Hand-over after the visit to the toy brand

The customer sells battle games for children and wants a wired remote-control BB tank, ready assembled under its own label. Two players face each other on a floor or table indoors, each with a tank that shoots standard 6 mm plastic balls of 0.12 g. They expect 20,000 a year.

**Play**
- Two thumbs must do everything: drive both ways, steer and fire. The tank stops when they let go.
- It drives at 0.1 m/s or more and climbs a 20 degree ramp.
- It holds at least 12 balls, fires at least 100 a minute on fresh cells, and throws them 1 m or more. The toy standard limits a ball to 0.08 J.
- A hit from the front knocks down a target on the tank, which stays down until a player sets it up again.

**Size and supply**
- With its target up, the tank fits a tray of 165 x 90 x 130 mm. The controller stays within 100 x 80 x 45 mm for small hands.
- Tank and controller together weigh 300 g at most, with cells.
- The lead between them is at least 0.8 m long.
- It runs on 3 V from AA cells (14.5 mm across at most, 49.2 to 50.5 long) and draws 2.1 W. One set lasts 2 hours.

**Rough handling and safety**
- It survives 30 N from a thumb on either control, 15 N down or sideways at the gun's muzzle, and 30 N down on the turret roof.
- The cells can be reached only with a tool, and whatever holds their cover shut must stay on it.
- A jammed track must not overheat the motor or the wiring.

The maker is an injection moulder of small plastic kits. Two of its mouldings can differ by 0.13 mm over 25 mm. Assembly is by hand at benches, and there is no line for circuit boards.

---

**What the limits mean in numbers**

- Ramp: with a tank of about 0.18 kg, 0.18 x 9.81 x sin 20° = 0.6 N. At a track radius of 9.6 mm that is 2.9 mN m for each sprocket.
- Supply: 2.1 W at 3 V is 0.7 A, or 1.4 Ah in 2 hours.
- Thumb: 30 N on a knob 20 mm above its pivot, against a stop 6.5 mm above it, gives 30 x 20 / 6.5 = 92 N at the stop and 62 N on the pivot.

**Two motors in a narrow hull**

1. Each track has its own reversible motor, so the tank can steer on the spot. The cells stay in the controller. In the tank they would add 46 g, and the lead would need two more cores to bring their supply to the controls.
2. The motors are 130-size cans, lying lengthwise side by side. Set crosswise end to end they would need 2 x (25 + 9.4) = 69 mm. Even a tank 90 mm wide leaves only 62 mm between two 13.8 mm tracks. Crosswise one behind the other they would fit, but the two gear trains would then differ. A crown gear turns each drive through the corner.
3. The ratio is 28/8 x (28/10)³ = 76.8. At 0.6 mN m and 65% efficiency a sprocket gets 30 mN m. Driving and firing on the level should take about half of that, and the ramp adds 2.9. At 10,200 rpm the sprocket turns at 133 rpm, which gives 133/60 x 2π x 9.6 = 134 mm/s.
4. The gears are acetal. All but the motor pinions and the output gears run on 2 mm steel pins, held in two ABS covers with a 3 mm frame between them. The pins are pressed into the left cover. Their free ends sit in 2.1 mm seats on the right, and the hammer's distant pin sits in a slot, because the moulds don't hold six close holes in line.

**Firing without a trigger**

5. The gun is driven from the right-hand gear train through a one-way saw-tooth clutch, one shot for each turn of the sprocket. A third motor would need more cores in the lead and a third control, with both thumbs already busy. The price is that the gun fires whenever the right track runs forward, and only then.
6. A snail cam draws a sprung hammer, which strikes the ball. An air piston loses: a 5.95 mm ball in a 6.4 mm bore leaves 1 - (5.95/6.4)² = 14% of the bore open. The 0.8 mm wire spring gives about 1.1 N mm per degree, so 20° of preload and 18° of swing make 42 N mm. The ball should leave at about 7 m/s, or ½ x 0.00012 x 7² = 0.003 J.
7. Twelve balls in a row are 71 mm long, too tall for a column in a turret 24 mm high. The chute therefore winds down 287° at 17 mm radius, which is 85 mm of length. It holds 14 balls behind the one in the breech. It falls at 6° and is one ball wide, so no stirrer is needed. A bayonet lid in the roof, shaped as the cupola, closes the filler.

**A target that falls once**

8. The target is a 39 mm dish on a hinge at the turret's tail. A thin moulded finger holds it upright only; past that it falls freely onto the rear plate. An electric hit sensor would need more cores and a circuit.

**Tracks, wheels and skin**

9. Each track is one rubber loop with 54 moulded links. Separate links would mean 108 joints in every tank, made by hand.
10. Each wheel is two cemented polystyrene halves. The 2.8 mm groove between them guides the track's 2.4 mm teeth, and neither half needs a mould slide to form it. Five 2 mm steel axles carry ten wheels, held by pressed polypropylene caps.
11. The tank's shells are polystyrene, 1.2 mm thick for low mass, with mostly 1° of draft. The turret and barrel are fixed, and the player aims by steering. The barrel sits on a spigot of the mantlet. At its root, 15 N x 48.7 mm on a 9.24/6.65 mm ring gives 13 MPa.

**Thumbs, cells and current**

12. Each stick works two bronze leaves. At rest all four press on the minus bar, which opens the supply and shorts the motors as a brake. A stick presses one leaf down onto the plus bar, 0.7 mm away. Bent up by 5°, the leaves would only just touch the minus bar, through which the motors' current returns, and the mouldings' 0.13 mm could part them. They are therefore bent up by 7°, and the bar holds each tip down by 21.6 x (sin 7° - sin 5°) = 0.75 mm, with about 0.24 N. The price is up to 0.4 N more on the thumb and an estimated 410 MPa at a leaf's root at full throw, so the strip is spring-hard. No circuit board is needed.
13. Two AA cells lie across the controller, joined by a resettable fuse (0.75 A hold, 1.3 A trip). The lid has two hooks and an M2 screw held captive by a nylon washer.
14. The lead is a flat ribbon of four cores, about a metre long. At each end it makes a full turn round two posts ahead of its tie. With a friction of 0.35, e^(-0.35 x 2π) = 11% of a pull reaches the tie.

**Making**

- Polystyrene, injection moulded: hulls, turret, gun, dish, wheels and controller shells. They take solvent cement.
- Polypropylene, injection moulded: hub caps.
- ABS, injection moulded: gearbox, hopper, sprockets and sticks.
- Acetal, injection moulded: gears, cam and hammer. Each gear's teeth lie in one mould half.
- Rubber, moulded as a loop: tracks, with four slides for the pads.
- Steel wire, cold headed, knurled and zinc plated: axles and output shafts.
- Phosphor bronze, stamped from spring-hard 0.3 mm strip: leaves, bars and cell contacts.
- Wound wire: hammer, ratchet, stick and cell springs.
- Bought: motors, capacitors, fuse, pins, screws, insert, washer, ribbon, ties, cells and balls.

**Assembly and service**

1. Press the pinions onto the motors and solder the capacitors on.
2. Press the pins into the left cover. Stack the left train, springs, frame, cam, hammer and right train on them, then screw on the right cover.
3. Solder the ribbon to the motors and screw the gearbox into the lower hull.
4. Fit axles, wheels, caps and sprockets, and stretch the tracks on.
5. Join the rear plate to the upper hull, lay and tie the ribbon, and close the hull with four screws from below.
6. Cement on the turret base, hopper, mantlet, shell, barrel, and the dish bracket with its finger. Turn the dish into its eyes and lock the filler lid.
7. Solder the controller's strips in a jig, away from the plastic. Fit them with the sticks, then the cover, cells and lid.

Four screws open the hull for the gearbox. The turret is cemented and can't be opened.

**Check against the brief**

- Tank size: met, 147 x 80 x 114 mm. With the dish down it is about 175 mm long.
- Controller size: met, 89 x 72 x 39 mm.
- Mass: not shown yet. The budget is 245 g, and a fuller estimate gives 272 g. That is less than a tenth under the 300 g allowed, so the first mouldings have to be weighed with all bought parts.
- Lead: met, about 1 m.
- Two-thumb control: met by calculation. With the mouldings 0.13 mm apart and a leaf's bend 1° short, which takes 0.37 mm, the leaf is still held down by 0.75 - 0.13 - 0.37 = 0.25 mm. How well the leaves conduct and spring back after long use is to be tested. Stop on release: met on the level; on the ramp to be tested, since only gear friction and the shorted motors hold the tank.
- Speed: met by calculation on fresh cells, 0.13 m/s. It falls with their voltage, so whether 0.1 m/s lasts the 2 hours has to be worked out from the cells' discharge curve.
- Ramp: torque met by estimate, 18 of 30 mN m; the tracks' grip is to be tested. So is a long climb, since the motors then draw a little over 0.7 A, close to the fuse's 0.75 A hold. The tank should tip back only at about 35°.
- Balls: met, 15. Rate: met by calculation, 133 a minute.
- Energy: met by estimate, 0.003 J. Range: to be tested; about 1.5 m at 7 m/s, less if the bore drags.
- Target: missed in part by estimate, and to be tested. It falls backward only. The finger takes 0.2 mJ. A ball should bring 0.4 mJ at the dish's middle, 32 mm above the hinge, but only 0.4 x (20/32)² = 0.16 mJ at 20 mm. Low hits would therefore fail, and the finger must be made softer.
- 3 V: met, two 1.5 V cells in series. Cell sizes: met, the cradles are 14.5 mm across, and the 56.6 mm between the contacts leaves the 10.5 mm springs 6.1 to 7.4 mm. 2.1 W and 2 hours: to be tested.
- 30 N on a control: to be tested. Two posts carry the cover's free edge, so that it doesn't press the contacts together.
- 15 N at the muzzle: 13 MPa at the spigot, without the notch effect of its sharp root; the root and the cemented joints are to be tested.
- 30 N on the roof: to be tested.
- Cell access: met, the lid's screw needs a screwdriver, and its washer keeps it on the lid.
- 20,000 a year by hand: open until the bench time for one tank has been measured.
- Jammed track: missed in part. A stall takes 1.4 A on fresh cells and trips the fuse, but on part-used cells the current can stay below 1.3 A and overheat the motor. Before release each motor must get a resettable fuse of its own with a lower trip, in series with the shared one. Its rating has to be worked out: it must hold the 0.35 A or more that a motor draws in driving, yet trip at a stall on part-used cells, whose current its own resistance lowers further. It is to be tested on the ramp and with a jammed track on fresh and on part-used cells, and will cost some speed and rate of fire. Each can spare a quarter, which is to be checked on fresh cells.

Other trade-offs: the feed pauses on slopes over about 6°. Balls poured in together can arch in the filler, so they go in one by one. The hammer's pin is highly stressed when the gun runs empty, at an estimated 430 MPa, which can bend or break a soft steel pin in time, so it is a hardened one. The other short pin is the same, so that the two can't be mixed up. The model doesn't yet have the motors' own fuses or the softer finger.

design.py (build123d, millimetres) builds the pieces and their assembly, and ends with product, the parts list, where each made piece names the folder of its shop programs. Its other words: bodies: what moves as one, the first standing still; joins: how the copies of a body hold; joints: a tree, each at 0 in the pose drawn; after: joints that move first; holds_by: the pair that keeps a setting, or hand, or load; loose: taken away before the rest moves; rattles: tumbles in a closed room; stops: copies that meet at the end of a range; couples: gears, screws, belts and cables; followers: pushed along until they touch; rolls: how it runs on the floor; springs: their two ends; cables: drawn only; order: each copy with the way it comes from, and how far; show: about six seconds of the product at work; comes_out: pulls right out; along: threaded on before the wire is fixed; prop: only held or worked on; bends: pressed aside as the other moves; in_place: wound, tied or threaded where it sits; limbs: a latch, tab or flap that bends as part of its piece; yearly: how many are made in a year; spec: the ratings, loads, sizes and flows of such a product; turn: leaves its place by turning; drives: what moves each axis. Part 1 of 4:

FILE: design.py
"""Wired remote-control BB tank: a moulded kit with two tracks, a cam-driven gun and a hand controller."""

from functools import cache
from math import acos, asin, atan2, copysign, cos, degrees, dist, pi, radians, sin, sqrt, tan

from build123d import *


# x runs forward from the middle of the road wheels, y to the left, z up from the floor.
LEFT, RIGHT = 1, -1
SIDES = (RIGHT, LEFT)
WALL = 1.2
DRAFT = 1
PIN_DRAFT = 0.6  # bosses, deep bores and shallow shells
LEAD_IN = 0.3
INSIDE_R = 0.5  # inside corners of the mouldings
CEMENT = 0.08  # bond line
SCRIBE_W, SCRIBE_DEEP = 0.4, 0.2
SCREW_D, SCREW_HEAD_D, SCREW_HEAD_H = 2, 3.8, 1.66  # 2 mm pan-head tapping screws
SCREW_L, LONG_SCREW_L, SCREW_SEAT = 6, 10, 1.5
PILOT_D, PILOT_DEEP, CLEAR_D, BOSS_D = 1.6, 6.4, 2.3, 4.2

# Running gear
WHEEL_R, WHEEL_W, WHEEL_RIM = 8.3, 13.2, 1.3
WHEEL_Z, WHEEL_PITCH = 10.5, 18.6
ROAD_WHEELS = [((k - 1.5) * WHEEL_PITCH, WHEEL_Z) for k in range(4)]
END_WHEEL_Z = 25.6
IDLER, SPROCKET = (39.3, END_WHEEL_Z), (-44.5, END_WHEEL_Z)
AXLES = [*ROAD_WHEELS, IDLER]
SPROCKET_R, SPROCKET_POCKETS = 9.1, 14  # pockets
GROOVE_W = 2.8  # between the wheel halves, for the guide teeth
HUB_D, HUB_FACE_D, HUB_FACE_Z, HUB_SOCKET_D = 5.8, 7, 3.7, 8
BOLTS, BOLT_D, BOLT_CIRCLE_R, BOLT_H = 6, 1, 2.65, 0.7
CAP_D, CAP_H, CAP_TOP, SPROCKET_CAP_TOP, END_PLAY = 3.6, 6.2, 6.55, 5.6, 0.15
CAP_GRIP, CAP_PRESS, CAP_WELL_D = 5.4, 0.06, 3.95  # most of the cap lies sunk in the hub, on a diamond knurl
AXLE_D, AXLE_HOLE_D = 2, 2.15
PRESS = 0.02  # gears and sprockets sit on knurls, whose crests add 0.1 more
TRACK_Y, TRACK_W, BAND, TREAD, LINKS = 30.7, 13.8, 1, 1.2, 54
STRETCH = 0.6  # the free band lies this far inside the wheels' rims: 3.8 short, or 1.6% of tension
PAD_L, PAD_W, PAD_Y = 3, 3.6, 2.9
CONNECTOR_L, CONNECTOR_W, CONNECTOR_H = 2.2, 1.5, 0.8
GUIDE_L, GUIDE_W, GUIDE_H = 2.2, 2.4, 2.6
CAP_Z = CAP_TOP - CAP_H
AXLE_L = 2 * (TRACK_Y + CAP_Z + CAP_GRIP - 0.1)

# Lower hull; (x, z) unless named otherwise
BELLY_Z, NOSE_Z, TUB_Y = 15.6, 32, 22.3
TUB_TAIL = (-54.2, BELLY_Z), (-59.5, 37.3)
TUB_NOSE = (37.4, BELLY_Z), (47.3, NOSE_Z - 0.1)
TUB_RIM = [(-58.1, 37.3), (-57.8, 45.9), (12, 45.9), (28, 43.9), (37.4, 41.3), (45.1, 33.3), (45.7, NOSE_Z - 0.1)]
GATE_LAND = 0.8  # a flat along the top of the tail
LUG_W, LUG_Y = 4.4, 18.6
AXLE_BOSS_D, AXLE_BOSS_Y = 4, TRACK_Y - WHEEL_W / 2 - END_PLAY
LEDGE_H, LEDGES = 4, [(32.2, 0.9, (-17, -3.5)), (32.2, 0.9, (3.5, 17)), (19.6, 0.3, (-21, 21))]  # on the tail: z, relief, y
HULL_SCREWS = [(x, side * 18.4) for x in (-36.5, 34) for side in SIDES]  # (x, y)
TOWER_D, TOWER_Z, TOWER_WELL_D, TOWER_COLLAR = 6.6, 36, 4.3, 1.2  # the collars pilot the deck's bosses

# Upper hull
DECK_Z, DECK_FLAT_Y, HULL_Y = 47.3, 24, 38.2
DECK_CROWN = (12, DECK_Z), (28, 45.4), (38.5, 42.6)  # start and end of the curve, top of the glacis
DECK_EDGE = (14, 45.7), (30, 43.5), (41.5, 39.3)  # the same along the side
GLACIS = DECK_CROWN[-1], (46.5, 34.3), (47.4, NOSE_Z)
TAIL = (-60.4, 38.2), (-65.3, 49)  # outer face of the rear plate
SKIRT_Y, SKIRT_TOP, SKIRT_BOTTOM, FENDER_Y = 39.3, 38.8, 21.2, 22.2
FENDER = (47, SKIRT_TOP), (51.7, 35.6), (52.7, NOSE_Z)
SKIRT_HEM = [(-56.8, 33.7), (-45, SKIRT_BOTTOM), (36.1, SKIRT_BOTTOM), (47.1, NOSE_Z)]
SEAM_X, SEAM_PITCH, SEAMS = -36.5, 32.8, 3
HINGE_L, HINGE_Z, HINGE_OFFSETS = 2.3, 40.8, (-1.1, 3.4)
SIDE_RIB_X, SIDE_RIB_Z = (4.6, 6), 45.3
FILLER_CAPS, FILLER_CAP_D = [(20, 34), (7.3, 34.5), (-3, 34.5), (-19.8, 35), (-58, 34.5)], 5  # (x, y)
VENT_CAP, VENT_CAP_D = (-24.5, 30.5), 4.4
ENGINE_DECK_X, ENGINE_DECK_Y, ENGINE_DECK_Z = -47.3, 28.3, 49
GRILLE_X, GRILLE_Y, GRILLE_H, GRILLE_PITCH, GRILLE_BARS = (-62.5, -53), (1, 25), 0.4, 1.2, 7
HATCH_HINGE, HATCH_HINGE_X, HATCH_HINGE_PITCH, HATCH_HINGES = (1.4, 2, 1.2), -51.7, 4.6, 10
SCOOP_X, SCOOP = (-41.3, -31.3), [(26.8, 49.2), (31.8, 49), (38.1, 45.9)]  # (y, z)
STOWAGE = (-53.5, -41.3), (31.5, 38), 50.8  # x, y, top; left side only
STEP_BLOCK = (-46, -43.2), (-37.6, -34), 46.9  # right side only
SPONSON_SEAM = (17, 41.2), 23.3  # x, y: between the fore deck and each sponson
RECESS_Y, RECESS_FLOOR = 11, ((30.7, 41.2), (42.6, 38.2))
VISOR = (30.2, 32.2), (-6, 6), 43.5
HEADLAMP = (39, 43.3), (26.5, 32), 41.9
MARKER = (40.4, 43), (35, 37.6), 41.7
TOW_LUG, TOW_LUG_Y = [(39.5, 40.5), (44.7, 40.1), (45.8, 39.5), (46.2, 38.4), (46.3, 34.1)], (19.3, 20.5)
DECK_WELL = (-31, 17), (-18.6, 18.6)  # room for the gearbox under the turret
DECK_SLOT = (-39, 29), (-11.5, 11.5)  # way for the ribbon, open under the mantlet
TURRET_PEGS, PEG_D, PEG_TOP = [(-8, side * 22.3) for side in SIDES], 2.4, 51  # they locate the turret's base and the hopper

# Rear plate; (y, z) as seen from behind
FLAP_X, FLAP_Y, FLAP_Z, FLAP_STEP_Y = -61, (23, 40), (33.6, 38.2), 27.7
EXHAUST_Y, EXHAUST_Z, EXHAUST_OUT, EXHAUST_RIBS_Y = (11.4, 22.8), (38.6, 46.4), 1.7, (14, 20)
TAIL_LAMP_Y, TAIL_LAMP_Z, TAIL_LENSES = (28.6, 36.6), (38.7, 41.7), ((29.8, 1.5), (32, 1.8), (35, 2.2))
SOCKET, SOCKET_D, SOCKET_HOLE_D = (-6.5, 42.7), 5.2, 1.8
LOCATING_RIB_Z = (40, 44)
CABLE_Z, CABLE_HOLE_D, CABLE_SLOT_W, CABLE_EASE = 42.8, 3.6, 2.6, 0.5

# The ribbon, on edge, makes a full turn round two posts at each of its ends, which leaves its tie a tenth of the pull
WIRE_D, SNUB_D, THROAT_D = 1.2, 6, 3
SNUB_X, RIBBON_Z = -53, 43.5

# Turret
TURRET_Z, BUSTLE_Z, ROOF_Z, ROOF_FLAT_Y = 47.5, 52.3, 72, 15
TURRET_PLAN = [(22, 29.5), (1.5, 29.5), (-16.5, 28.2), (-44.2, 24.6), (-47.2, 17), (-47.2, 0)]  # (x, y)
TURRET_SEAMS_X = 1.5, -16.5, -36.5
CHEEK_FOOT, CHEEK_SWEEP, CHEEK_LEAN = (22.4, 29.5, 48), 37, 25
ROOF_FRONT, ROOF_REAR = ((9, ROOF_Z), (23.2, 69.7)), ((-25, ROOF_Z), (-41, 69.6), (-47, 66.8))
ROOF_EDGE = (29, 70.2)  # (y, z)
TURRET_HEM = [(-15.6, BUSTLE_Z), (-10, TURRET_Z), (1.2, TURRET_Z), (2, 48.1), (22, 48.6), (38, 50.6)]
GUN_PORT_X, GUN_PORT_Y = 22.4, 10.12
NOTCH_X, NOTCH_Y, NOTCH_Z = 11.4, -24, 60.4
SIGHT_HOUSING = (1.8, NOTCH_X - 0.1), (-31, -23), 73.3
SIDE_ARMOUR = (-16.2, 3), (-31, -25), 71.5  # right side only
SIGHT_LANE_Y, SIGHT_LANE_Z = -14.2, 69.3
GUNNER_SIGHT = (5.2, 10.6), (-21.4, -14.6), 74.2
CHEEK_BLOCK_Y, CHEEK_BLOCK_L, CHEEK_BLOCK_Z = 21.3, 6.6, 53.2
PERISCOPE, PERISCOPE_BASE_D, PERISCOPE_BASE_Z, PERISCOPE_W, PERISCOPE_Z = (6.8, 12.4), 6.2, 73.2, 3.8, 76.2
ROOF_KNOBS = ((6.5, 21), 3.2, 72.4), ((-34, 19.6), 2.8, 71.8), ((-21.5, -24), 3, 72.2)  # place, diameter, top
ROOF_WEDGE, ROOF_WEDGE_Y = [(16.3, 70), (16.5, 71.8), (18.3, 71.8), (21, 69.8)], (-1.5, 2)
HATCH, HATCH_D, HATCH_FITTINGS = (-10, 12), 14, ((-6, -2.5), (-6, 2.5), (-2.5, 0), (6, 0))
ROOF_PLATES = ((-38, -25.5), (-21.6, -12.2)), ((-31, -22), (7.5, 17)), ((-31, -17.5), (22, 25.3)), ((-24.2, -22.6), (-10.5, -6.6))
ROOF_RAIL_X, ROOF_RAIL_Y = (-41, -40), (7.5, 23.4)
ROOF_RAIL_LUG = (-43, -39.5), (22.2, 23.6)
REAR_DOORS = (13, 63.5, 0.3), (8.2, 63.5, 0.5)  # half width, top, relief
BASE_TAB_Y, BASE_TAB_Z, BASE_RIM_Z = 8, 51.8, 54.2
BASE_NOSE = [(12, 31), (20.8, 19), (20.8, 0)]  # (x, y)
CUPOLA, CUPOLA_D, CUPOLA_Z = (-11.2, -12), 21.2, (72.2, 75.5)
FILLER_D, FILLER_DEEP = 17, 2.8  # the cupola is the hopper's lid
BAYONET_R, BAYONET_W, BAYONET_TURN, BAYONET_WEDGE = 9.4, 3.4, 30, 0.35  # two lugs that wedge under the roof
CUPOLA_HATCH_X, CUPOLA_HATCH_D, CUPOLA_HATCH_H = -2.6, 13.5, 2.2
CUPOLA_HINGE = (-8.2, -6), (-5.8, -3.2), 2  # x, y, height
CUPOLA_SIGHT_X, CUPOLA_SIGHT_W, CUPOLA_SIGHT_H = 6.3, 5.4, 5.4

# Gun; lengths run along the barrel from the middle of the ball in the breech
ELEVATION, BREECH = 6, (4, 54.5)
BALL_D, GUIDE_BORE, BALL_COUNT = 5.95, 6.4, 15  # standard 6 mm BB
MANTLET_X, MANTLET_Y, MANTLET_Z, MANTLET_BEVEL = (18, 28), 10.2, (-7.2, 10.3), 1.7
COAX, COAX_D, COAX_L = (7.5, 6.7), 2.6, 3.6
SLEEVE_D, SLEEVE_X, BARREL_ROOT_D, BARREL_ROOT_X = 13.8, 37.2, 11.5, 40.2
MUZZLE_D, MUZZLE_BORE, MUZZLE_X, BARREL_SOCKET_D = 10.3, 8.4, 76.7, 9.4
TUBE_D, TUBE_X, ENTRY_D, ENTRY_L = 9.4, 4.2, 7.2, 12  # the breech tube and its tapered entry
SEAT_Z, SADDLE_X, SADDLE_Z = -3.1, 11.3, 52  # the breech's level floor runs straight into the tube
HAMMER_SLOT_W, HAMMER_SLOT_X, HAMMER_SLOT_TOP = 3.4, 3.1, 55.6
SEAT_X, SEAT_RAMP = 1.5, 35  # two ramps beside that slot seat the ball just ahead of the next one
RETAINER, RETAINER_D, RETAINER_Z, RETAINER_ROOM = (6.4, -3), 1.1, 53.3, 1.1  # a springy finger ahead of the ball
CRADLE_X, KEY_D, KEY_R, KEY_ANGLE = (17.15, 20.6), 2, 4.9, 45  # two keys on the breech tube stop against its cradle
COAMING_X, COAMING_Y = (-4, 19.2), 20.6  # a wall round the front of the well carries the cradle
CHUTE, CHUTE_R, CHUTE_W, CHUTE_FALL, CHUTE_TURN = (-13.7, 4.8), 17, 6.5, 6, 287  # one ball wide, it winds down from the cupola
CHUTE_Z, CHUTE_HIGH, CHUTE_RIB_TURN = 55, 7, 242  # floor at its lower end; a rib under the roof keeps the balls in one layer
HOPPER_WALL, HOPPER_RIM_Z, SAUCER_R, LEG_D, FOOT_AT = 1.1, 68.3, 9.7, 4.6, (21, 135)  # the foot by radius and angle

# Dish
DISH_PIVOT, DISH_D, DISH_DEEP, DISH_Z = (-52.4, 62), 39, 3.9, 94.3
DISH_WALL, DISH_RIM_X, DISH_RIM_W = 1.6, 0.9, 0.8
STEM_D, STEM_TOP, GUSSET_W, GUSSET_TOP = 4.3, 77.6, 1.8, 85
STEM_BACK = 3.1  # the stem is oval toward the rear
CROSS_BAR_D, LUG_R, LUG_GAP_Y, LUG_GAP_TOP = 4, 4, 3.2, 4.5
TRUNNION_D, TRUNNION_FLATS, EYE_D, LUG_NECK = 2.8, 2.2, 3, 2.4  # the flats pass the necks only when the dish lies level
NOSE_R, NOSE_AT, NOSE_TIP_R, NOSE_W = 2.8, -20, 0.5, 3  # the cross bar's nose, on which the detent holds the dish up
DETENT_X, DETENT_W, DETENT_BUMP, DETENT_RAMP = (3.3, 4.15), 1, (2.25, -0.1), 30  # from the pivot
DETENT_HEAD, DETENT_HEAD_W = ((3.2, 7), (9.2, 10.3)), 3
BRACKET_WEB_X, BRACKET_WINDOW = 3.1, (1.1, 4.6)  # from the pivot: the wall ahead of the stem; depth and half width of the opening over the lugs
BRACKET_X, BRACKET_Y, BRACKET_Z, BRACKET_EAR = (-50.8, -23.5), 6.2, (73.6, 73), (2.8, 1.8)
BRACKET_PEG, DISH_FOLD = (-33.5, 0), 127.5  # folded back, the dish lies on the rear plate

# Gearbox and firing gear, with lengths across counted outward from the middle of the tank
MODULE, PRESSURE_ANGLE, BACKLASH, SHIFT = 0.5, 20, 0.08, 0.3
BIG_TEETH, SMALL_TEETH, MOTOR_TEETH = 28, 10, 8
THIRD_RISE, TAKE_OFF_RISE, CAM_RISE = 25, 64, 8  # angles of the lines of centres
STAGE, CROWN_STAGE = BIG_TEETH / SMALL_TEETH, BIG_TEETH / MOTOR_TEETH
CENTRES = MODULE * (BIG_TEETH + SMALL_TEETH) / 2
PIN_D, PIN_L, SHORT_PIN_L, PIN_SEAT_D, PIN_PRESS = 2, 32, 26, 2.05, 0.04  # parallel pins, the short ones hardened, pressed into taper seats of the left cover
FREE_SEAT_D, HAMMER_SEAT_TRAVEL = 2.1, 0.3  # the pins' free ends in the right cover; the hammer's stands far from the others, in a slot
GEAR_BORE, GEAR_HUB_D, SEAT_BOSS_D = 2.1, 3.7, 3.9
BIG_W, SMALL_W, GEAR_HUB_L = 1.6, 4.1, 2.2
SECOND_Y, THIRD_Y, OUTPUT_Y, GUN_GEAR_Y = 8.7, 6.7, (2.6, 6.2), (3.3, 5.7)  # inner faces of the two big spurs; both faces of the last two
OUTPUT_HUB_D, OUTPUT_RIM_D, OUTPUT_WEB = 6, 9.8, 1.6
CROWN_Y, CROWN_RADII = (5.5, 10.8, 12, 13.2), (6.2, 7.25)  # hub's end, tooth tips, roots, back
CROWN_TOOTH, CROWN_PLAY = ((0.1, 0.17), (0.26, 0.6)), 0.05  # half thickness at tip and at root, inside and outside
SHAFT_D, SHAFT_HOLE_D, COLLAR_D, COLLAR_END = 3, 3.1, 3.9, 8.6
SHAFT_ENDS = 0.15, TRACK_Y + 2.4
FRAME_W, BOX_WALL, BOX_INSIDE, BOX_TAIL_INSIDE, BOX_STEP_X = 3, 1.1, 16.8, 13.2, -31
BOX_OUTLINE = [(-53.2, 16.9), (23.8, 16.9), (23.8, 41.2), (11, 48.5), (-24, 48.5), (-43, 37.6), (-53.2, 31.5)]
BOX_SCREWS, BOX_EAR_HEADINGS, BOX_EAR_Y = ((26.2, 19.2), (26.2, 39.2), (-46.5, 38.4)), (180, 180, -60), 7.4
BOX_FOOT, BOX_FOOT_Z, BOX_FOOT_H, SHAFT_BOSS_D = (27.3, 14.8), 27, 1.5, 5.6
MOTOR_L, MOTOR_D, MOTOR_FLATS, MOTOR_Y = 25, 20.1, 15.1, 9.1  # 130-size can motor, with its tags on one flat of the end bell
MOTOR_BOSS_D, MOTOR_BOSS_L, BELL_BOSS_D, BELL_BOSS_L, MOTOR_SHAFT_L = 6.15, 1.7, 10, 2, 9.4
MOTOR_TAG_AT, MOTOR_TAG_Z, MOTOR_TAG_L = 22.5, 4.5, 3.4
MOTOR_PADS, VENTS, VENT_PITCH, VENT = (3, 19), 4, 3.6, (1.6, 12)  # from the motor's face; cooling slots beside each can
CAPACITOR_D, CAPACITOR_L, CAPACITOR_LEAD, CAPACITOR_OUT = 2.4, 4, 0.5, 2
PINION_L, PINION_REACH = 5, 4.8
RATCHET_TEETH, RATCHET_H, RATCHET_RADII, RATCHET_LIFT = 6, 0.7, (1.45, 2.45), 0.8
CAM_RADII, CAM_SWEEP, CAM_FACE_Y, CAM_W, CAM_STEP_AT = (2.5, 7), 312, 1.3, 3.3, 50
THRUST_Y, RATCHET_SPRING_D, RATCHET_WIRE, RATCHET_FREE_L = 8.8, 5, 0.4, 12  # the cover's bosses for shaft and cam end at THRUST_Y
HAMMER_PIVOT, HAMMER_W, HAMMER_HUB_D, HAMMER_HUB_Y = (2, 43.4), 2.4, 4.2, {RIGHT: 6.5, LEFT: 1.6}
HAMMER_SWING, HAMMER_DRAWN = 18, 12  # back from its stop: at most, and as the cam holds it here
HAMMER_OUTLINE = [(-13, -5.9), (-11.6, -7.9), (-6.5, -8.2), (1.5, -3.2), (7.6, -3.2), (7.6, -0.4), (1.8, 1.8), (-0.6, 6.5), (-0.6, 9.2),
                  (0.25, 9.7), (0.3, 11.3), (-3, 11.2), (-3.4, 6), (-2.6, 0.2), (-7.8, -5.5), (-11, -6.1)]  # tail, stop lug, arm and nose, on its stop
HAMMER_WINDOW = [(-12, 49), (-12, 33), (-9, 31), (-0.5, 32), (5, 40.2), (10.4, 40.2), (10.4, 49)]
SPRING_WIRE, SPRING_R, SPRING_TURNS, SPRING_PITCH, SPRING_Y, SPRING_PRELOAD = 0.8, 2.7, 3, 0.9, 2.9, 20
SPRING_LEGS = (20 + HAMMER_DRAWN, 8.5), (10, 5.4)  # heading and length: on the hammer's peg, under the cover's roof
SPRING_PEG_D, SPRING_PEG_AT, SPRING_PEG_Y = 1.8, 5, 4.6
SPRING_LEDGE = (10.1, 12.9), (41.7, 42.7), 2.2  # x, z, y: the wound spring waits on it for the hammer

# Hand controller, whose own x runs toward the ribbon
PAD_PLACE, PAD_TURN = (-135, -120), 180
CASE_X, CASE_Y, CASE_H, CASE_R, CASE_WALL, COVER_H = (-43, 46), 36, 18, 6, 1.5, 3
PAD_SNUB_X, PAD_RIBBON_Z = 39.5, 15.3
CELL_D, CELL_L, CELL_Z = 14.3, 50.3, 9.4  # AA, IEC R6: 49.2 to 50.5 long, with a pip of 5.5 x 1 or more
CELLS = (-8.8, LEFT), (-28.3, RIGHT)  # x, and the side of the plus end
COVER_SCREWS = [(x, side * y) for x, y in ((39, 29), (4.5, 32.6)) for side in SIDES]
COVER_POST_X, COVER_POST_Y = (0.1, 1.3), (4, 7)  # under the cover's open edge, between the plus bar and the lid's hooks
LID_SCREW, LID_BOSS_D, LID_HOOK_Y, LID_HOOK_W, LID_HOOK_L = (-39, 0), 6, 13, 6, 2.5
INSERT_D, INSERT_L, WASHER_D, WASHER_T, PAN_HEAD_D = 3, 4, 4, 0.4, 4  # M2 insert, retaining washer and ISO 7045 screw
STICK_X, STICK_Y, STICK_Z, STICK_W, STICK_L, STICK_THROW = 18, 11, 14.5, 4, 20, 11
STICK_NECK, STICK_KNOB_D, STICK_PIN_D, STICK_TOE, STICK_TOE_R = 6, 8, 3, (5.6, -3.8), 0.8
STICK_PLAY, STICK_WELL_X, STICK_WELL_Z = 0.2, 6.5, 13.5
STICK_TAIL_L, STICK_TAIL_W, STICK_TAIL_T = 12.7, 2.4, 1.8
STICK_SPRING_D, STICK_SPRING_WIRE, STICK_SPRING_L, STICK_SPRING_FREE_L, STICK_SPRING_Z = 4.4, 0.45, 7, 9.4, 4.6
STICK_RAIL_Y = 1.2  # the springs lie on two rails, one each side of the tail
STRIP, STRIP_HOLE_D, CLOCK_PEG_D, CLOCK_HOLE_D = 0.3, 2.1, 1.5, 1.6
LEAF_W, LEAF_X, LEAF_SCREW_Y, LEAF_Z, LEAF_FLAT, LEAF_L, LEAF_RISE, LEAF_BEND_R = 4.4, 6, 25, 8, 2.6, 21.6, 5, 2
LEAF_FREE_RISE = 7  # as bent; the minus bar holds the tip down to LEAF_RISE
LEAF_PEG, LEAF_TAG = 4, 8.5  # behind the screw
BAR_W, BAR_L, BAR_SCREW_X, BAR_TAG, CONTACT_GAP = 5, 21, 12.5, 4.5, 0.7
CONTACT_W, CONTACT_H, CONTACT_Y, BARB_X, BARB_H = 6.2, 14.5, 28.3, 3, 0.3
HOLDER_Z, POLE_RIB, POLE_MARK = 12.5, 0.7, (5, 1, 0.3)  # only a cell's pip reaches between the ribs to a plate
CELL_SPRING_D, CELL_SPRING_WIRE, CELL_SPRING_FREE_L = 5.2, 0.5, 10.5
FUSE_D, FUSE_T, FUSE_PITCH, FUSE_LEAD, FUSE_LEAD_L, FUSE_Z = 6.9, 3, 5.1, 0.5, 6, 9  # radial PTC


def polar(centre, radius, angle):
    return centre[0] + radius * cos(radians(angle)), centre[1] + radius * sin(radians(angle))


def bearing(a, b):
    return degrees(atan2(b[1] - a[1], b[0] - a[0]))


def slope(angle):
    return tan(radians(angle))


def x_on(line, z):
    """The x at which a line through two (x, z) points has the height z."""
    (x0, z0), (x1, z1) = line
    return x0 + (x1 - x0) * (z - z0) / (z1 - z0)


# Gear centres, (x, z)
THIRD_PIN = polar(SPROCKET, CENTRES, THIRD_RISE)
SECOND_PIN = polar(THIRD_PIN, CENTRES, 0)
CROWN_PIN = polar(SECOND_PIN, CENTRES, 0)
TAKE_OFF_PIN = polar(SECOND_PIN, CENTRES, TAKE_OFF_RISE)
CAM_PIN = polar(TAKE_OFF_PIN, CENTRES, CAM_RISE)
MOTOR_X, MOTOR_Z = CROWN_PIN[0] + PINION_REACH + MOTOR_SHAFT_L, CROWN_PIN[1]
SHOT_Z = SEAT_Z + BALL_D / 2
GUN = Plane((BREECH[0], 0, BREECH[1]), (cos(radians(ELEVATION)), 0, sin(radians(ELEVATION))), (-sin(radians(ELEVATION)), 0, cos(radians(ELEVATION))))
SNUB_R = (SNUB_D + WIRE_D) / 2
SNUB_POSTS = (SNUB_R, SNUB_D), (3 * SNUB_R, SNUB_D), (4 * SNUB_R + (WIRE_D + THROAT_D) / 2, THROAT_D)  # to the left of the slot; diameter
CUPOLA_AT = bearing(CHUTE, CUPOLA) % 360
WELL_X = CHUTE[0] + CHUTE_R
FAR = 150
ON_BASE = (Align.CENTER, Align.CENTER, Align.MIN)


# Features that many pieces share

def polygon(plane, points):
    with BuildSketch(plane) as sketch:
        Polygon(*points, align=None)
    return sketch.sketch


def across(points, y0, y1, mode=Mode.ADD):
    """Extrudes an (x, z) outline from y0 to y1."""
    extrude(polygon(Plane.XZ.offset(-y0), points), y1 - y0, dir=(0, 1, 0), mode=mode)


def along(points, x0, x1, mode=Mode.ADD):
    """Extrudes a (y, z) outline from x0 to x1."""
    extrude(polygon(Plane.YZ.offset(x0), points), x1 - x0, dir=(1, 0, 0), mode=mode)


def corners(u, v):
    return [(u[0], v[0]), (u[1], v[0]), (u[1], v[1]), (u[0], v[1])]


def grown(span, by):
    return min(span) - by, max(span) + by


def sided(span, side, about=0):
    return tuple(sorted(about + side * v for v in span))


def block(x, y, tip, root, mode=Mode.ADD, draft=DRAFT):
    """A block that measures x by y at the height of its tip and widens by the draft toward its root."""
    wider = abs(tip - root) * slope(draft)
    loft([polygon(Plane.XY.offset(root), corners(grown(x, wider), grown(y, wider))), polygon(Plane.XY.offset(tip), corners(grown(x, 0), grown(y, 0)))], ruled=True, mode=mode)


def turned(points, plane=Plane.XY, mode=Mode.ADD):
    """Revolves an (r, z) outline about the plane's normal."""
    revolve(polygon(Plane(plane.origin, plane.x_dir, -plane.y_dir), points), Axis(plane.origin, plane.z_dir), mode=mode)


def upright(x, y):
    return Plane((x, y, 0))


def post(plane, d, tip, root, mode=Mode.ADD, draft=PIN_DRAFT):
    """A round boss or core pin, d across at its tip."""
    turned([(0, root), (d / 2 + abs(tip - root) * slope(draft), root), (d / 2, tip), (0, tip)], plane, mode)


def bore(plane, d, mouth, end, draft=0, lead=LEAD_IN):
    """A hole, d across at its end, with a lead-in at its mouth."""
    inward, wide = lead if end > mouth else -lead, d / 2 + (abs(end - mouth) - lead) * slope(draft)
    turned([(0, mouth), (d / 2 + lead, mouth), (wide, mouth + inward), (d / 2, end), (0, end)], plane, Mode.SUBTRACT)


def slotted_bore(plane, d, travel, heading, mouth, end):
    """A cored slot, d wide at its end and longer by the travel, with a lead-in at its mouth."""
    wide = d + 2 * (end - mouth) * slope(PIN_DRAFT)
    for width, deep, taper in ((wide, end - mouth, PIN_DRAFT), (d + 2 * LEAD_IN, LEAD_IN, 45)):
        with BuildSketch(plane.offset(mouth)) as slot:
            SlotCenterToCenter(travel, width, rotation=heading)
        extrude(slot.sketch, deep, taper=taper, mode=Mode.SUBTRACT)


def pilot(plane, mouth, end):
    """A cored hole for a tapping screw."""
    bore(plane, PILOT_D - 0.05, mouth, end, PIN_DRAFT)


def snub_posts(x, side, tip, floor, rib_x, rib_top):
    """The ribbon's posts, in a row toward that side, braced by ribs that stop short of the ribbon."""
    root = floor + (WALL if tip < floor else -WALL) / 2
    block(grown((x, x), 1), sided((SNUB_POSTS[0][0], SNUB_POSTS[-1][0]), side), rib_top, root, draft=PIN_DRAFT)
    for y, d in SNUB_POSTS:
        block(rib_x, grown((side * y,) * 2, 0.45), rib_top, root, draft=PIN_DRAFT)
        post(upright(x, side * y), d - 0.15, tip, root)
        if d == SNUB_D:
            post(upright(x, side * y), d - 2 * WALL - 0.3, floor, tip, Mode.SUBTRACT)


def side_facet(a, b):
    """The plane through two (x, z) points; outside lies to the right of the way from a to b."""
    return Plane((a[0], 0, a[1]), z_dir=(b[1] - a[1], 0, a[0] - b[0]))


def wall_facets(a, b, z, lean=DRAFT):
    """The wall through two (x, y) points at the height z, leaning inward, and its mirror image."""
    run = dist(a, b)
    return [Plane((a[0], side * a[1], z), z_dir=((b[1] - a[1]) / run, side * (a[0] - b[0]) / run, slope(lean))) for side in SIDES]


def faceted(facets, inset=0):
    """What lies behind all these planes, each moved in by inset."""
    with BuildPart() as body:
        Box(2 * FAR, 2 * FAR, 2 * FAR)
        for facet in facets:
            split(bisect_by=facet.offset(-inset), keep=Keep.BOTTOM)
    return body.part


def blended(room):
    """A core with all its edges rounded."""
    return room.fillet(INSIDE_R, room.edges())


def beyond_edge(edge, z):
    """All that lies between a stepped edge, given as (x, z) points, and the height z."""
    with BuildPart() as room:
        across([(-FAR, edge[0][1]), *edge, (FAR, edge[-1][1]), (FAR, z), (-FAR, z)], -FAR, FAR)
    return room.part


def level(z, up=1):
    return Plane((0, 0, z), z_dir=(0, 0, up))


def crosswise(centre, side=LEFT, y=0, turn=0):
    """A plane whose normal points outward on that side, on the axis through an (x, z) centre."""
    return Plane((centre[0], side * y, centre[1]), (cos(radians(turn)), 0, sin(radians(turn))), (0, side, 0))


# Hull

@cache
def tub_body(inset=0):
    return faceted([level(BELLY_Z, -1), side_facet(*TUB_NOSE), side_facet(*TUB_TAIL[::-1]), *wall_facets((1, TUB_Y), (0, TUB_Y), BELLY_Z, -DRAFT)], inset)


def make_lower_hull():
    with BuildPart() as tub:
        add(tub_body())
        add(blended(tub_body(WALL)), mode=Mode.SUBTRACT)
        add(beyond_edge(TUB_RIM, FAR), mode=Mode.SUBTRACT)
        split(bisect_by=Plane.YZ.offset(x_on(TUB_TAIL, TUB_TAIL[1][1] - GATE_LAND)), keep=Keep.TOP)
        # screw towers, fused with the side walls
        with BuildPart():
            for x, y in HULL_SCREWS:
                with BuildSketch(Plane.XY.offset(BELLY_Z + WALL / 2)):
                    with Locations((x, y * 1.25)):
                        SlotCenterToCenter(abs(y) / 2, TOWER_D + 2 * (TOWER_Z - BELLY_Z) * slope(PIN_DRAFT), rotation=90)
                extrude(amount=TOWER_Z + TOWER_COLLAR - BELLY_Z - WALL / 2, taper=PIN_DRAFT)
            add(tub_body(WALL / 2), mode=Mode.INTERSECT)
        for x, y in HULL_SCREWS:
            post(upright(x, y), TOWER_WELL_D, TOWER_Z - SCREW_SEAT, BELLY_Z, Mode.SUBTRACT)
            bore(upright(x, y), BOSS_D + 0.15, TOWER_Z + TOWER_COLLAR, TOWER_Z)
            bore(upright(x, y), CLEAR_D, TOWER_Z, TOWER_Z - 2)
        for side in SIDES:
            foot = upright(BOX_FOOT[0], side * BOX_FOOT[1])
            post(foot, BOSS_D, BOX_FOOT_Z, BELLY_Z + WALL / 2)
            pilot(foot, BOX_FOOT_Z, BOX_FOOT_Z - PILOT_DEEP)
            post(foot, BOSS_D - 2, BOX_FOOT_Z - PILOT_DEEP - WALL, BELLY_Z, Mode.SUBTRACT)
            # axle lugs, cored from inside
            for x, z in ROAD_WHEELS:
                low = z - LUG_W / 2 - LEAD_IN
                block((x - LUG_W / 2, x + LUG_W / 2), sided((LUG_Y, TUB_Y - 0.2), side), low, BELLY_Z + WALL / 2)
                block((x - LUG_W / 2 + WALL, x + LUG_W / 2 - WALL), sided((LUG_Y + 1, TUB_Y - 1.3), side), z + 2.2, BELLY_Z + WALL + INSIDE_R, Mode.SUBTRACT)
            for axle in AXLES:
                post(crosswise(axle, side), AXLE_BOSS_D, AXLE_BOSS_Y, TUB_Y - WALL / 2)
                bore(crosswise(axle, side), AXLE_HOLE_D, AXLE_BOSS_Y, LUG_Y - 1)
        for z, relief, y in LEDGES:
            x = x_on(TUB_TAIL, z)
            across([(x + WALL / 2, z), (x - relief, z), (x_on(TUB_TAIL, z + LEDGE_H), z + LEDGE_H)], *y)
        # the gearbox's shaft bosses drop into these slots
        with BuildSketch(Plane.XZ):
            with Locations(SPROCKET):
                Circle(SHAFT_BOSS_D / 2 + 0.1)
                Trapezoid(SHAFT_BOSS_D + 0.2 + 2 * DECK_Z * slope(PIN_DRAFT), DECK_Z, 90 - PIN_DRAFT, 90 - PIN_DRAFT, 180, (Align.CENTER, Align.MAX))
        extrude(amount=AXLE_BOSS_Y, both=True, mode=Mode.SUBTRACT)
    return tub.part


def deck_section(y, line, drop):
    """The deck's lengthwise section at y: level, then curving down toward the glacis."""
    (x0, z0), (x1, z1), (x2, z2) = [(x, z - drop) for x, z in line]
    nose = (x2 + (x2 - x1), z2 + (z2 - z1))
    with BuildSketch(Plane.XZ.offset(-y)) as section:
        with BuildLine():
            Polyline((x1, z1), nose, (nose[0], 0), (-FAR / 2, 0), (-FAR / 2, z0), (x0, z0))
            TangentArc((x0, z0), (x1, z1), tangent=(1, 0))
        make_face()
    return section.sketch


@cache
def deck_top(drop=0):
    """All that lies under the crowned deck."""
    with BuildPart() as top:
        beyond = HULL_Y + 0.5
        loft([deck_section(y, line, drop) for y, line in ((-beyond, DECK_EDGE), (-DECK_FLAT_Y, DECK_CROWN), (DECK_FLAT_Y, DECK_CROWN), (beyond, DECK_EDGE))], ruled=True)
    return top.part


@cache
def deck_body(inset=0):
    """The upper hull as one solid; with an inset, the room inside it."""
    floor = level(SKIRT_BOTTOM - 2, -1)
    glacis = [side_facet(b, a) for a, b in zip(GLACIS, GLACIS[1:])]
    fender = [level(SKIRT_TOP), *(side_facet(b, a) for a, b in zip(FENDER, FENDER[1:]))]
    with BuildPart() as body:
        add(deck_top(inset))
        add(faceted([floor.offset(inset), *glacis, *wall_facets((1, HULL_Y), (0, HULL_Y), DECK_EDGE[0][1])], inset), mode=Mode.INTERSECT)
        if inset == WALL:
            fillet([edge for edge in body.edges() if abs(edge.center().Y) > HULL_Y - 2 * WALL and edge.center().Z > SKIRT_TOP and edge.center().X > -FAR / 2 + 1], INSIDE_R)
        for side, skirt, inner in zip(SIDES, wall_facets((1, SKIRT_Y), (0, SKIRT_Y), SKIRT_TOP, PIN_DRAFT), wall_facets((0, FENDER_Y), (1, FENDER_Y), SKIRT_TOP)):
            add(faceted([floor.offset(inset), *fender, skirt, inner], inset))
        # raised parts of the deck, hollow underneath
        low = SKIRT_TOP + 3
        block((-FAR / 2, ENGINE_DECK_X - inset), grown((-ENGINE_DECK_Y, ENGINE_DECK_Y), -inset), ENGINE_DECK_Z - inset, low)
        block(grown(STOWAGE[0], -inset), grown(STOWAGE[1], -inset - 0.2), STOWAGE[2] - inset, low + 2)
        (y0, z0), (y1, z1), (y2, z2) = SCOOP
        for side in SIDES:
            section = [(y0 + inset, low), (y0 + inset + 0.2, z0 - inset), (y1, z1 - inset), (y2 - 1.5 * inset, z2 - inset / 2), (y2 - 1.5 * inset, low)]
            along([(side * y, z) for y, z in section], SCOOP_X[0] + inset, SCOOP_X[1] + inset / 10)  # the room opens the scoop's mouth
        (x0, z0), (x1, z1) = RECESS_FLOOR
        across([(x0 - inset, z0 - inset), (x1 + 2, z1 - 0.5 - inset), (x1 + 2, DECK_Z), (x0 - inset - 0.2, DECK_Z)], *grown((-RECESS_Y, RECESS_Y), inset), Mode.SUBTRACT)
    return body.part


def deck_height(x, y):
    return deck_top().find_intersection_points(Axis((x, y, FAR), (0, 0, -1)))[0][0].Z


def deck_plane(x, y):
    point, normal = deck_top().find_intersection_points(Axis((x, y, FAR), (0, 0, -1)))[0]
    return Plane(point, z_dir=normal)


@cache
def under_deck():
    """All that lies below the skirts' hem, below the nose, and behind the hull's tail."""
    with BuildPart() as room:
        add(beyond_edge(SKIRT_HEM, 0))
        across(corners((TUB_NOSE[0][0], FAR), (0, NOSE_Z)), 2 - SKIRT_Y, SKIRT_Y - 2)
        add(tail_room())
    return room.part


def make_upper_hull():
    with BuildPart() as deck:
        add(deck_body())
        # fittings
        for side in SIDES:
            for x, y in FILLER_CAPS:
                turned([(0, -0.5), (FILLER_CAP_D / 2 + 0.2, -0.5), (FILLER_CAP_D / 2 - 0.2, 0.55), (0, 0.55)], deck_plane(x, side * y))
            vent = upright(VENT_CAP[0], side * VENT_CAP[1]).offset(deck_height(*VENT_CAP))
            turned([(0, -0.6), (VENT_CAP_D / 2, -0.6), (VENT_CAP_D / 2, 0.9), (VENT_CAP_D / 3, 0.9), (VENT_CAP_D / 4, 1.6), (0, 1.6)], vent)
            for x, y, top in (HEADLAMP, MARKER):
                with BuildPart() as lamp:
                    block(x, sided(y, side), top, SKIRT_TOP - WALL / 2)
                    fillet(lamp.faces().sort_by(Axis.Z)[-1].edges().filter_by(Axis.X), 0.8)
            across([*TOW_LUG, (TOW_LUG[-1][0] - 0.3, TOW_LUG[-1][1]), (TOW_LUG[0][0], TOW_LUG[0][1] - 0.1)], *sided(TOW_LUG_Y, side))
            fittings_y = sided((HULL_Y - WALL / 2, SKIRT_Y - 0.2), side)
            block(SIDE_RIB_X, fittings_y, SIDE_RIB_Z, SKIRT_TOP - WALL / 2)
            for k in range(SEAMS):
                seam = SEAM_X + k * SEAM_PITCH
                for offset in HINGE_OFFSETS:
                    block((seam + offset - HINGE_L / 2, seam + offset + HINGE_L / 2), fittings_y, HINGE_Z, SKIRT_TOP - WALL / 2)
                block(grown((seam, seam), SCRIBE_W / 2), sided((SKIRT_Y + 0.2 - SCRIBE_DEEP, SKIRT_Y + 1), side), SKIRT_BOTTOM - 1, SKIRT_TOP, Mode.SUBTRACT, PIN_DRAFT)
            block((FLAP_X, SKIRT_HEM[0][0] - 0.2), sided((SKIRT_Y - WALL / 2, FLAP_Y[1] - 0.1), side), FLAP_Z[1], FLAP_Z[0])
            block((ENGINE_DECK_X - 1, SCOOP_X[0] + 0.5), sided((SCOOP[0][0] + 0.2, ENGINE_DECK_Y - 0.1), side), ENGINE_DECK_Z - 0.1, DECK_Z - 1)
            # engine grilles
            block(GRILLE_X, sided(GRILLE_Y, side), ENGINE_DECK_Z + GRILLE_H, ENGINE_DECK_Z - 0.2)
            with Locations((sum(GRILLE_X) / 2, side * sum(GRILLE_Y) / 2, ENGINE_DECK_Z + GRILLE_H)):
                with GridLocations(GRILLE_PITCH, 0, GRILLE_BARS, 1):
                    Box(GRILLE_PITCH / 2, GRILLE_Y[1] - GRILLE_Y[0] - 1.6, 0.5, mode=Mode.SUBTRACT)
        with Locations((HATCH_HINGE_X, 0, ENGINE_DECK_Z)):
            with GridLocations(0, HATCH_HINGE_PITCH, 1, HATCH_HINGES):
                Box(*HATCH_HINGE)
        block(*STEP_BLOCK, DECK_EDGE[0][1] - 0.5)
        block(*VISOR, RECESS_FLOOR[0][1] - 0.8)
        for x, y in TURRET_PEGS:
            turned([(0, DECK_Z - 0.5), (PEG_D / 2, DECK_Z - 0.5), (PEG_D / 2, PEG_TOP - LEAD_IN), (PEG_D / 2 - LEAD_IN, PEG_TOP), (0, PEG_TOP)], upright(x, y))
        add(deck_body(WALL), mode=Mode.SUBTRACT)
        with BuildPart(mode=Mode.SUBTRACT):
            for side in SIDES:
                block(SPONSON_SEAM[0], grown((side * SPONSON_SEAM[1],) * 2, SCRIBE_W / 2), SKIRT_TOP + SCRIBE_DEEP, DECK_Z)
            with BuildPart(mode=Mode.SUBTRACT):
                add(deck_top(SCRIBE_DEEP))
                split(bisect_by=side_facet(*GLACIS[1::-1]).offset(-SCRIBE_DEEP), keep=Keep.BOTTOM)
        # lower edges, tail and the opening under the turret
        add(under_deck(), mode=Mode.SUBTRACT)
        for x, y in (DECK_WELL, DECK_SLOT):
            block(x, y, DECK_Z + 1, RECESS_FLOOR[0][1] + 2, Mode.SUBTRACT)
        # screw bosses, and the tongues that hold the gearbox's shaft bosses down
        for x, y in HULL_SCREWS:
            with BuildPart():
                post(upright(x, y), BOSS_D, TOWER_Z, DECK_Z)
                add(deck_top(WALL / 2), mode=Mode.INTERSECT)
            pilot(upright(x, y), TOWER_Z, TOWER_Z + PILOT_DEEP)
        for side in SIDES:
            block(grown((SPROCKET[0],) * 2, SHAFT_BOSS_D / 2 - 0.2), sided((TUB_Y + 0.3 - WALL, TUB_Y + 0.3), side), SPROCKET[1] + SHAFT_BOSS_D / 2 + 0.1, DECK_Z - WALL / 2, draft=PIN_DRAFT)
        snub_posts(SNUB_X, LEFT, RIBBON_Z - 2.5 * WIRE_D, ENGINE_DECK_Z - WALL, (GRILLE_X[0] + 1, ENGINE_DECK_X - WALL / 2), DECK_Z - WALL)
    return deck.part


@cache
def tail_room(inset=WALL):
    """All that lies behind the rear plate's inner face."""
    back = inset / cos(atan2(TAIL[0][0] - TAIL[1][0], TAIL[1][1] - TAIL[0][1]))
    with BuildPart() as room:
        across([(FLAP_X + inset, 0), (FLAP_X + inset, TAIL[0][1] - 1), (TAIL[0][0] + back, TAIL[0][1] - 1), (TAIL[0][0] + back, TAIL[0][1]), (x_on(TAIL, 60) + back, 60), (-FAR, 60), (-FAR, 0)], -FAR, FAR)
    return room.part


def on_tail(points, out, under=0.3, mode=Mode.ADD):
    """Raises a (y, z) outline from the leaning rear plate, straight backward."""
    extrude(Face(Wire.make_polygon([(x_on(TAIL, z) + under, y, z) for y, z in points])), out + under, dir=(-1, 0, 0), mode=mode)

def make_rear_plate():
    rearward = lambda y, z: Plane((x_on(TAIL, z), y, z), z_dir=(-1, 0, 0))
    half = [(TUB_Y + 0.7, TUB_TAIL[1][1] + 0.1), (FLAP_Y[0], FLAP_Z[0]), (FLAP_Y[1], FLAP_Z[0]), (FLAP_Y[1], FLAP_Z[1]), (HULL_Y + 0.1, FLAP_Z[1]),
            (HULL_Y, DECK_EDGE[0][1]), (ENGINE_DECK_Y, deck_height(TAIL[0][0], ENGINE_DECK_Y)), (ENGINE_DECK_Y, ENGINE_DECK_Z)]
    with BuildPart() as plate:
        add(tail_room())
        across([(FLAP_X, 0), (FLAP_X, TAIL[0][1]), TAIL[0], (x_on(TAIL, 60), 60), (-FAR, 60), (-FAR, 0)], -FAR, FAR, Mode.SUBTRACT)
        across(corners((FLAP_X - 1, TAIL[0][0]), (0, TAIL[0][1])), -FLAP_Y[0], FLAP_Y[0], Mode.SUBTRACT)
        along([*half, *((-y, z) for y, z in half[::-1])], -FAR, 0, Mode.INTERSECT)
        for side in SIDES:
            exhaust_y = sided(EXHAUST_Y, side)
            on_tail(corners(exhaust_y, EXHAUST_Z), EXHAUST_OUT)
            for y in EXHAUST_RIBS_Y:
                on_tail(corners(grown((side * y,) * 2, 0.45), grown(EXHAUST_Z, 0.3)), EXHAUST_OUT + 0.5)
            on_tail(corners(grown(exhaust_y, 0.4), grown((sum(EXHAUST_Z) / 2 - 0.5,) * 2, 0.45)), EXHAUST_OUT + 0.4)
            on_tail(corners(grown(exhaust_y, -WALL), grown(EXHAUST_Z, -WALL)), EXHAUST_OUT - 1.3, under=2, mode=Mode.SUBTRACT)
            on_tail(corners(sided(TAIL_LAMP_Y, side), TAIL_LAMP_Z), 0.7)
            for y, d in TAIL_LENSES:
                turned([(0, 0), (d / 2, 0), (d / 2, 1.3), (d / 2 - 0.3, 1.5), (0, 1.5)], rearward(side * y, sum(TAIL_LAMP_Z) / 2))
            along(corners(sided((FLAP_Y[0], FLAP_STEP_Y), side), FLAP_Z), FLAP_X - 0.6, FLAP_X + 0.3)
            # locating ribs, inside the hull's side walls
            on_tail(corners(sided((HULL_Y - 2 * WALL - 0.1, HULL_Y - WALL - 0.1), side), LOCATING_RIB_Z), -1, under=2.8)
        with BuildPart():
            post(rearward(*SOCKET), SOCKET_D, 2.2, -2)
            add(tail_room(WALL / 2), mode=Mode.INTERSECT)
        post(rearward(*SOCKET), SOCKET_HOLE_D, 3, -3, Mode.SUBTRACT, draft=0)
        post(rearward(0, CABLE_Z), CABLE_HOLE_D, 4, -4, Mode.SUBTRACT, draft=0)
        along(corners(grown((0, 0), CABLE_SLOT_W / 2), (CABLE_Z, FAR)), -FAR, 0, Mode.SUBTRACT)
        # the slot is open at the top, and rounded where the ribbon bends
        outer = plate.edges().filter_by(lambda edge: abs(edge.center().Y) < CABLE_HOLE_D / 2 + 0.01 and all(abs(v.X - x_on(TAIL, v.Z)) < 0.01 and abs(v.Y) < CABLE_HOLE_D for v in edge.vertices()))
        fillet(outer, CABLE_EASE)
    return plate.part


# Turret and gun

def side_walls(z=TURRET_Z, lean=DRAFT):
    return [facet for a, b in zip(TURRET_PLAN, TURRET_PLAN[1:]) for facet in wall_facets(a, b, z, lean)]


def turret_walls():
    return [*side_walls(), *wall_facets(polar(CHEEK_FOOT, 1, CHEEK_SWEEP - 90), CHEEK_FOOT[:2], CHEEK_FOOT[2], CHEEK_LEAN)]


@cache
def turret_roof(drop=0):
    eaves = [Plane((0, side * ROOF_FLAT_Y, ROOF_Z), z_dir=(0, side * (ROOF_Z - ROOF_EDGE[1]), ROOF_EDGE[0] - ROOF_FLAT_Y)) for side in SIDES]
    return faceted([level(ROOF_Z), side_facet(*ROOF_FRONT[::-1]), *(side_facet(a, b) for a, b in zip(ROOF_REAR, ROOF_REAR[1:])), *eaves], drop)


@cache
def turret_body(inset=0):
    """The turret as one solid; with an inset, the room inside it."""
    with BuildPart() as body:
        add(faceted([level(TURRET_Z - 2 - inset, -1), *turret_walls()], inset))
        add(turret_roof(inset), mode=Mode.INTERSECT)
        if inset == WALL:
            walls = body.faces().filter_by(lambda face: abs(face.normal_at().Z) < 0.6)
            fillet(walls.edges().filter_by_position(Axis.Z, TURRET_Z, FAR), INSIDE_R)
        block((NOTCH_X - inset, FAR / 2), (-FAR / 2, NOTCH_Y + inset), NOTCH_Z - inset, ROOF_Z + 3, Mode.SUBTRACT)
        block((GUNNER_SIGHT[0][1] + 0.3 - inset, FAR / 2), (NOTCH_Y - 0.3, SIGHT_LANE_Y + inset), SIGHT_LANE_Z - inset, ROOF_Z + 3, Mode.SUBTRACT)
    return body.part


def roof_height(x, y):
    return turret_roof().find_intersection_points(Axis((x, y, FAR), (0, 0, -1)))[0][0].Z


def door_x(z):
    """The face of the door in the turret's tail."""
    return TURRET_PLAN[-1][0] - REAR_DOORS[-1][2] + (z - TURRET_Z) * slope(DRAFT)


def make_turret_shell():
    with BuildPart() as shell:
        add(turret_body())
        eaves = ROOF_EDGE[1] - 2
        with BuildPart():
            for x, y, top in (SIGHT_HOUSING, SIDE_ARMOUR, GUNNER_SIGHT):
                block(x, y, top, eaves - 1)
            add(faceted(side_walls()), mode=Mode.INTERSECT)
            across(ROOF_WEDGE, *ROOF_WEDGE_Y)
            for place, d, top in ROOF_KNOBS:
                post(upright(*place), d, top, eaves, draft=3)
            post(upright(*PERISCOPE), PERISCOPE_BASE_D, PERISCOPE_BASE_Z, eaves)
            block(*(grown((v, v), PERISCOPE_W / 2) for v in PERISCOPE), PERISCOPE_Z, ROOF_Z)
            post(upright(*CUPOLA), CUPOLA_D, CUPOLA_Z[0], eaves, draft=DRAFT)
            # loader's hatch with its hinges and handle
            post(upright(*HATCH), HATCH_D, ROOF_Z + 0.5, eaves)
            with Locations((*HATCH, ROOF_Z)):
                with Locations(*HATCH_FITTINGS):
                    Box(1.8, 1.8, 1.3, align=ON_BASE)
        with BuildPart():
            for x, y in (*ROOF_PLATES, *((x, sided(y, side)) for x, y in ((ROOF_RAIL_X, ROOF_RAIL_Y), ROOF_RAIL_LUG) for side in SIDES)):
                block(x, y, ROOF_Z + 1, eaves)
            add(turret_roof(-0.45), mode=Mode.INTERSECT)
        for half, top, relief in REAR_DOORS:
            block((TURRET_PLAN[-1][0] - relief + (top - TURRET_Z) * slope(DRAFT), TURRET_PLAN[-1][0] + 2), (-half, half), top, TURRET_Z)
        for side in SIDES:
            x = CHEEK_FOOT[0] + (CHEEK_FOOT[1] - CHEEK_BLOCK_Y) * slope(CHEEK_SWEEP)
            with BuildSketch(Plane.XY.offset(TURRET_Z)):
                with Locations(Location((x + 0.5, side * CHEEK_BLOCK_Y), side * CHEEK_SWEEP)):
                    Rectangle(5, CHEEK_BLOCK_L, align=(Align.MAX, Align.CENTER))
            extrude(amount=CHEEK_BLOCK_Z - TURRET_Z, taper=4)
        add(turret_body(WALL), mode=Mode.SUBTRACT)
        # scribed seams between the armour panels
        with BuildPart(mode=Mode.SUBTRACT):
            for x in TURRET_SEAMS_X:
                for side in SIDES:
                    block(grown((x, x), SCRIBE_W / 2), sided((ROOF_RAIL_Y[1] + 1, FAR / 2), side), TURRET_Z - 1, ROOF_Z, draft=PIN_DRAFT)
            add(faceted(turret_walls(), SCRIBE_DEEP), mode=Mode.SUBTRACT)
        # the gun port's side walls, to which the mantlet is cemented
        with BuildPart():
            block((GUN_PORT_X + 0.5, FAR / 2), grown((0, 0), GUN_PORT_Y + WALL + 0.25), TURRET_Z, ROOF_Z, draft=PIN_DRAFT)
            add(turret_body(WALL / 2), mode=Mode.INTERSECT)
        block((GUN_PORT_X, FAR / 2), (-GUN_PORT_Y, GUN_PORT_Y), ROOF_Z, TURRET_Z - 1, Mode.SUBTRACT, PIN_DRAFT)
        add(beyond_edge(TURRET_HEM, 0), mode=Mode.SUBTRACT)
        # cores under the sights, filler hole, hole for the bracket's peg
        block(*(grown((v, v), PERISCOPE_W / 2 - 1.1) for v in PERISCOPE), PERISCOPE_Z - WALL, eaves, Mode.SUBTRACT)
        block(*(grown(v, -WALL) for v in GUNNER_SIGHT[:2]), GUNNER_SIGHT[2] - WALL, eaves, Mode.SUBTRACT)
        block(grown(SIGHT_HOUSING[0], -WALL - 0.1), (WALL + 0.7 - TURRET_PLAN[0][1], SIGHT_HOUSING[1][1] - WALL), SIGHT_HOUSING[2] - WALL, eaves, Mode.SUBTRACT)
        add(chute_rib())
        # the filler hole, with a level face for the cupola's lugs, their notches and a stop
        under, filler = ROOF_Z - WALL, upright(*CUPOLA)
        post(filler, 2 * BAYONET_R + 0.5, under, eaves, Mode.SUBTRACT)
        block(sided((FILLER_D / 2 + 0.1, BAYONET_R + 0.4), 1, CUPOLA[0]), sided((BAYONET_W / 2, BAYONET_W / 2 + WALL), RIGHT, CUPOLA[1]), under - WALL, under + 0.3, draft=0)
        with Locations(Location((*CUPOLA, ROOF_Z), (0, 0, BAYONET_TURN))):
            Box(2 * BAYONET_R + 0.3, BAYONET_W + 0.3, 2 * WALL + 0.2, mode=Mode.SUBTRACT)
        bore(filler, FILLER_D, CUPOLA_Z[0], eaves)
        bore(upright(*BRACKET_PEG), PEG_D + 2 * CEMENT, ROOF_Z, eaves)
    return shell.part


def make_turret_base():
    with BuildPart() as base:
        add(faceted([level(DECK_Z - WALL - CEMENT, -1), level(BASE_RIM_Z + WALL + CEMENT), *side_walls()], WALL + CEMENT))
        with BuildPart(mode=Mode.SUBTRACT) as tray:
            add(faceted([level(DECK_Z - WALL - 0.1, -1), *side_walls(BASE_RIM_Z, -DRAFT)], 2 * WALL + 0.1))
            fillet(tray.faces().sort_by(Axis.Z)[0].edges(), INSIDE_R)
        across([(NOTCH_X - 2, DECK_Z + WALL), (FAR, DECK_Z + WALL), (FAR, FAR), (NOTCH_X - 4, FAR)], -FAR, FAR, Mode.SUBTRACT)
        add(faceted([facet for a, b in zip(BASE_NOSE, BASE_NOSE[1:]) for facet in wall_facets(b, a, DECK_Z)]), mode=Mode.INTERSECT)
        block((ENGINE_DECK_X + 0.3, ENGINE_DECK_X + 2), (-BASE_TAB_Y, BASE_TAB_Y), BASE_TAB_Z, DECK_Z)
        # cradle for the breech tube, behind the mantlet
        with BuildPart():
            block(COAMING_X, (-COAMING_Y, COAMING_Y), BREECH[1], DECK_Z + WALL / 2, draft=PIN_DRAFT)
            block((COAMING_X[0] - 1, COAMING_X[1] - WALL), grown((0, 0), COAMING_Y - WALL), DECK_Z, BREECH[1] + 1, Mode.SUBTRACT, PIN_DRAFT)
        block(CRADLE_X, grown((0, 0), TUBE_D / 2 + 1.5), BREECH[1], DECK_Z + WALL / 2)
        add(GUN.location * breech_tube(CEMENT), mode=Mode.SUBTRACT)
        for x, y in (DECK_WELL, ((DECK_SLOT[0][0], 0), DECK_SLOT[1])):
            block(x, y, DECK_Z - 0.5, DECK_Z + 2, Mode.SUBTRACT)
        for place in TURRET_PEGS:
            bore(upright(*place), PEG_D + 2 * CEMENT, DECK_Z, DECK_Z + 2)
    return base.part
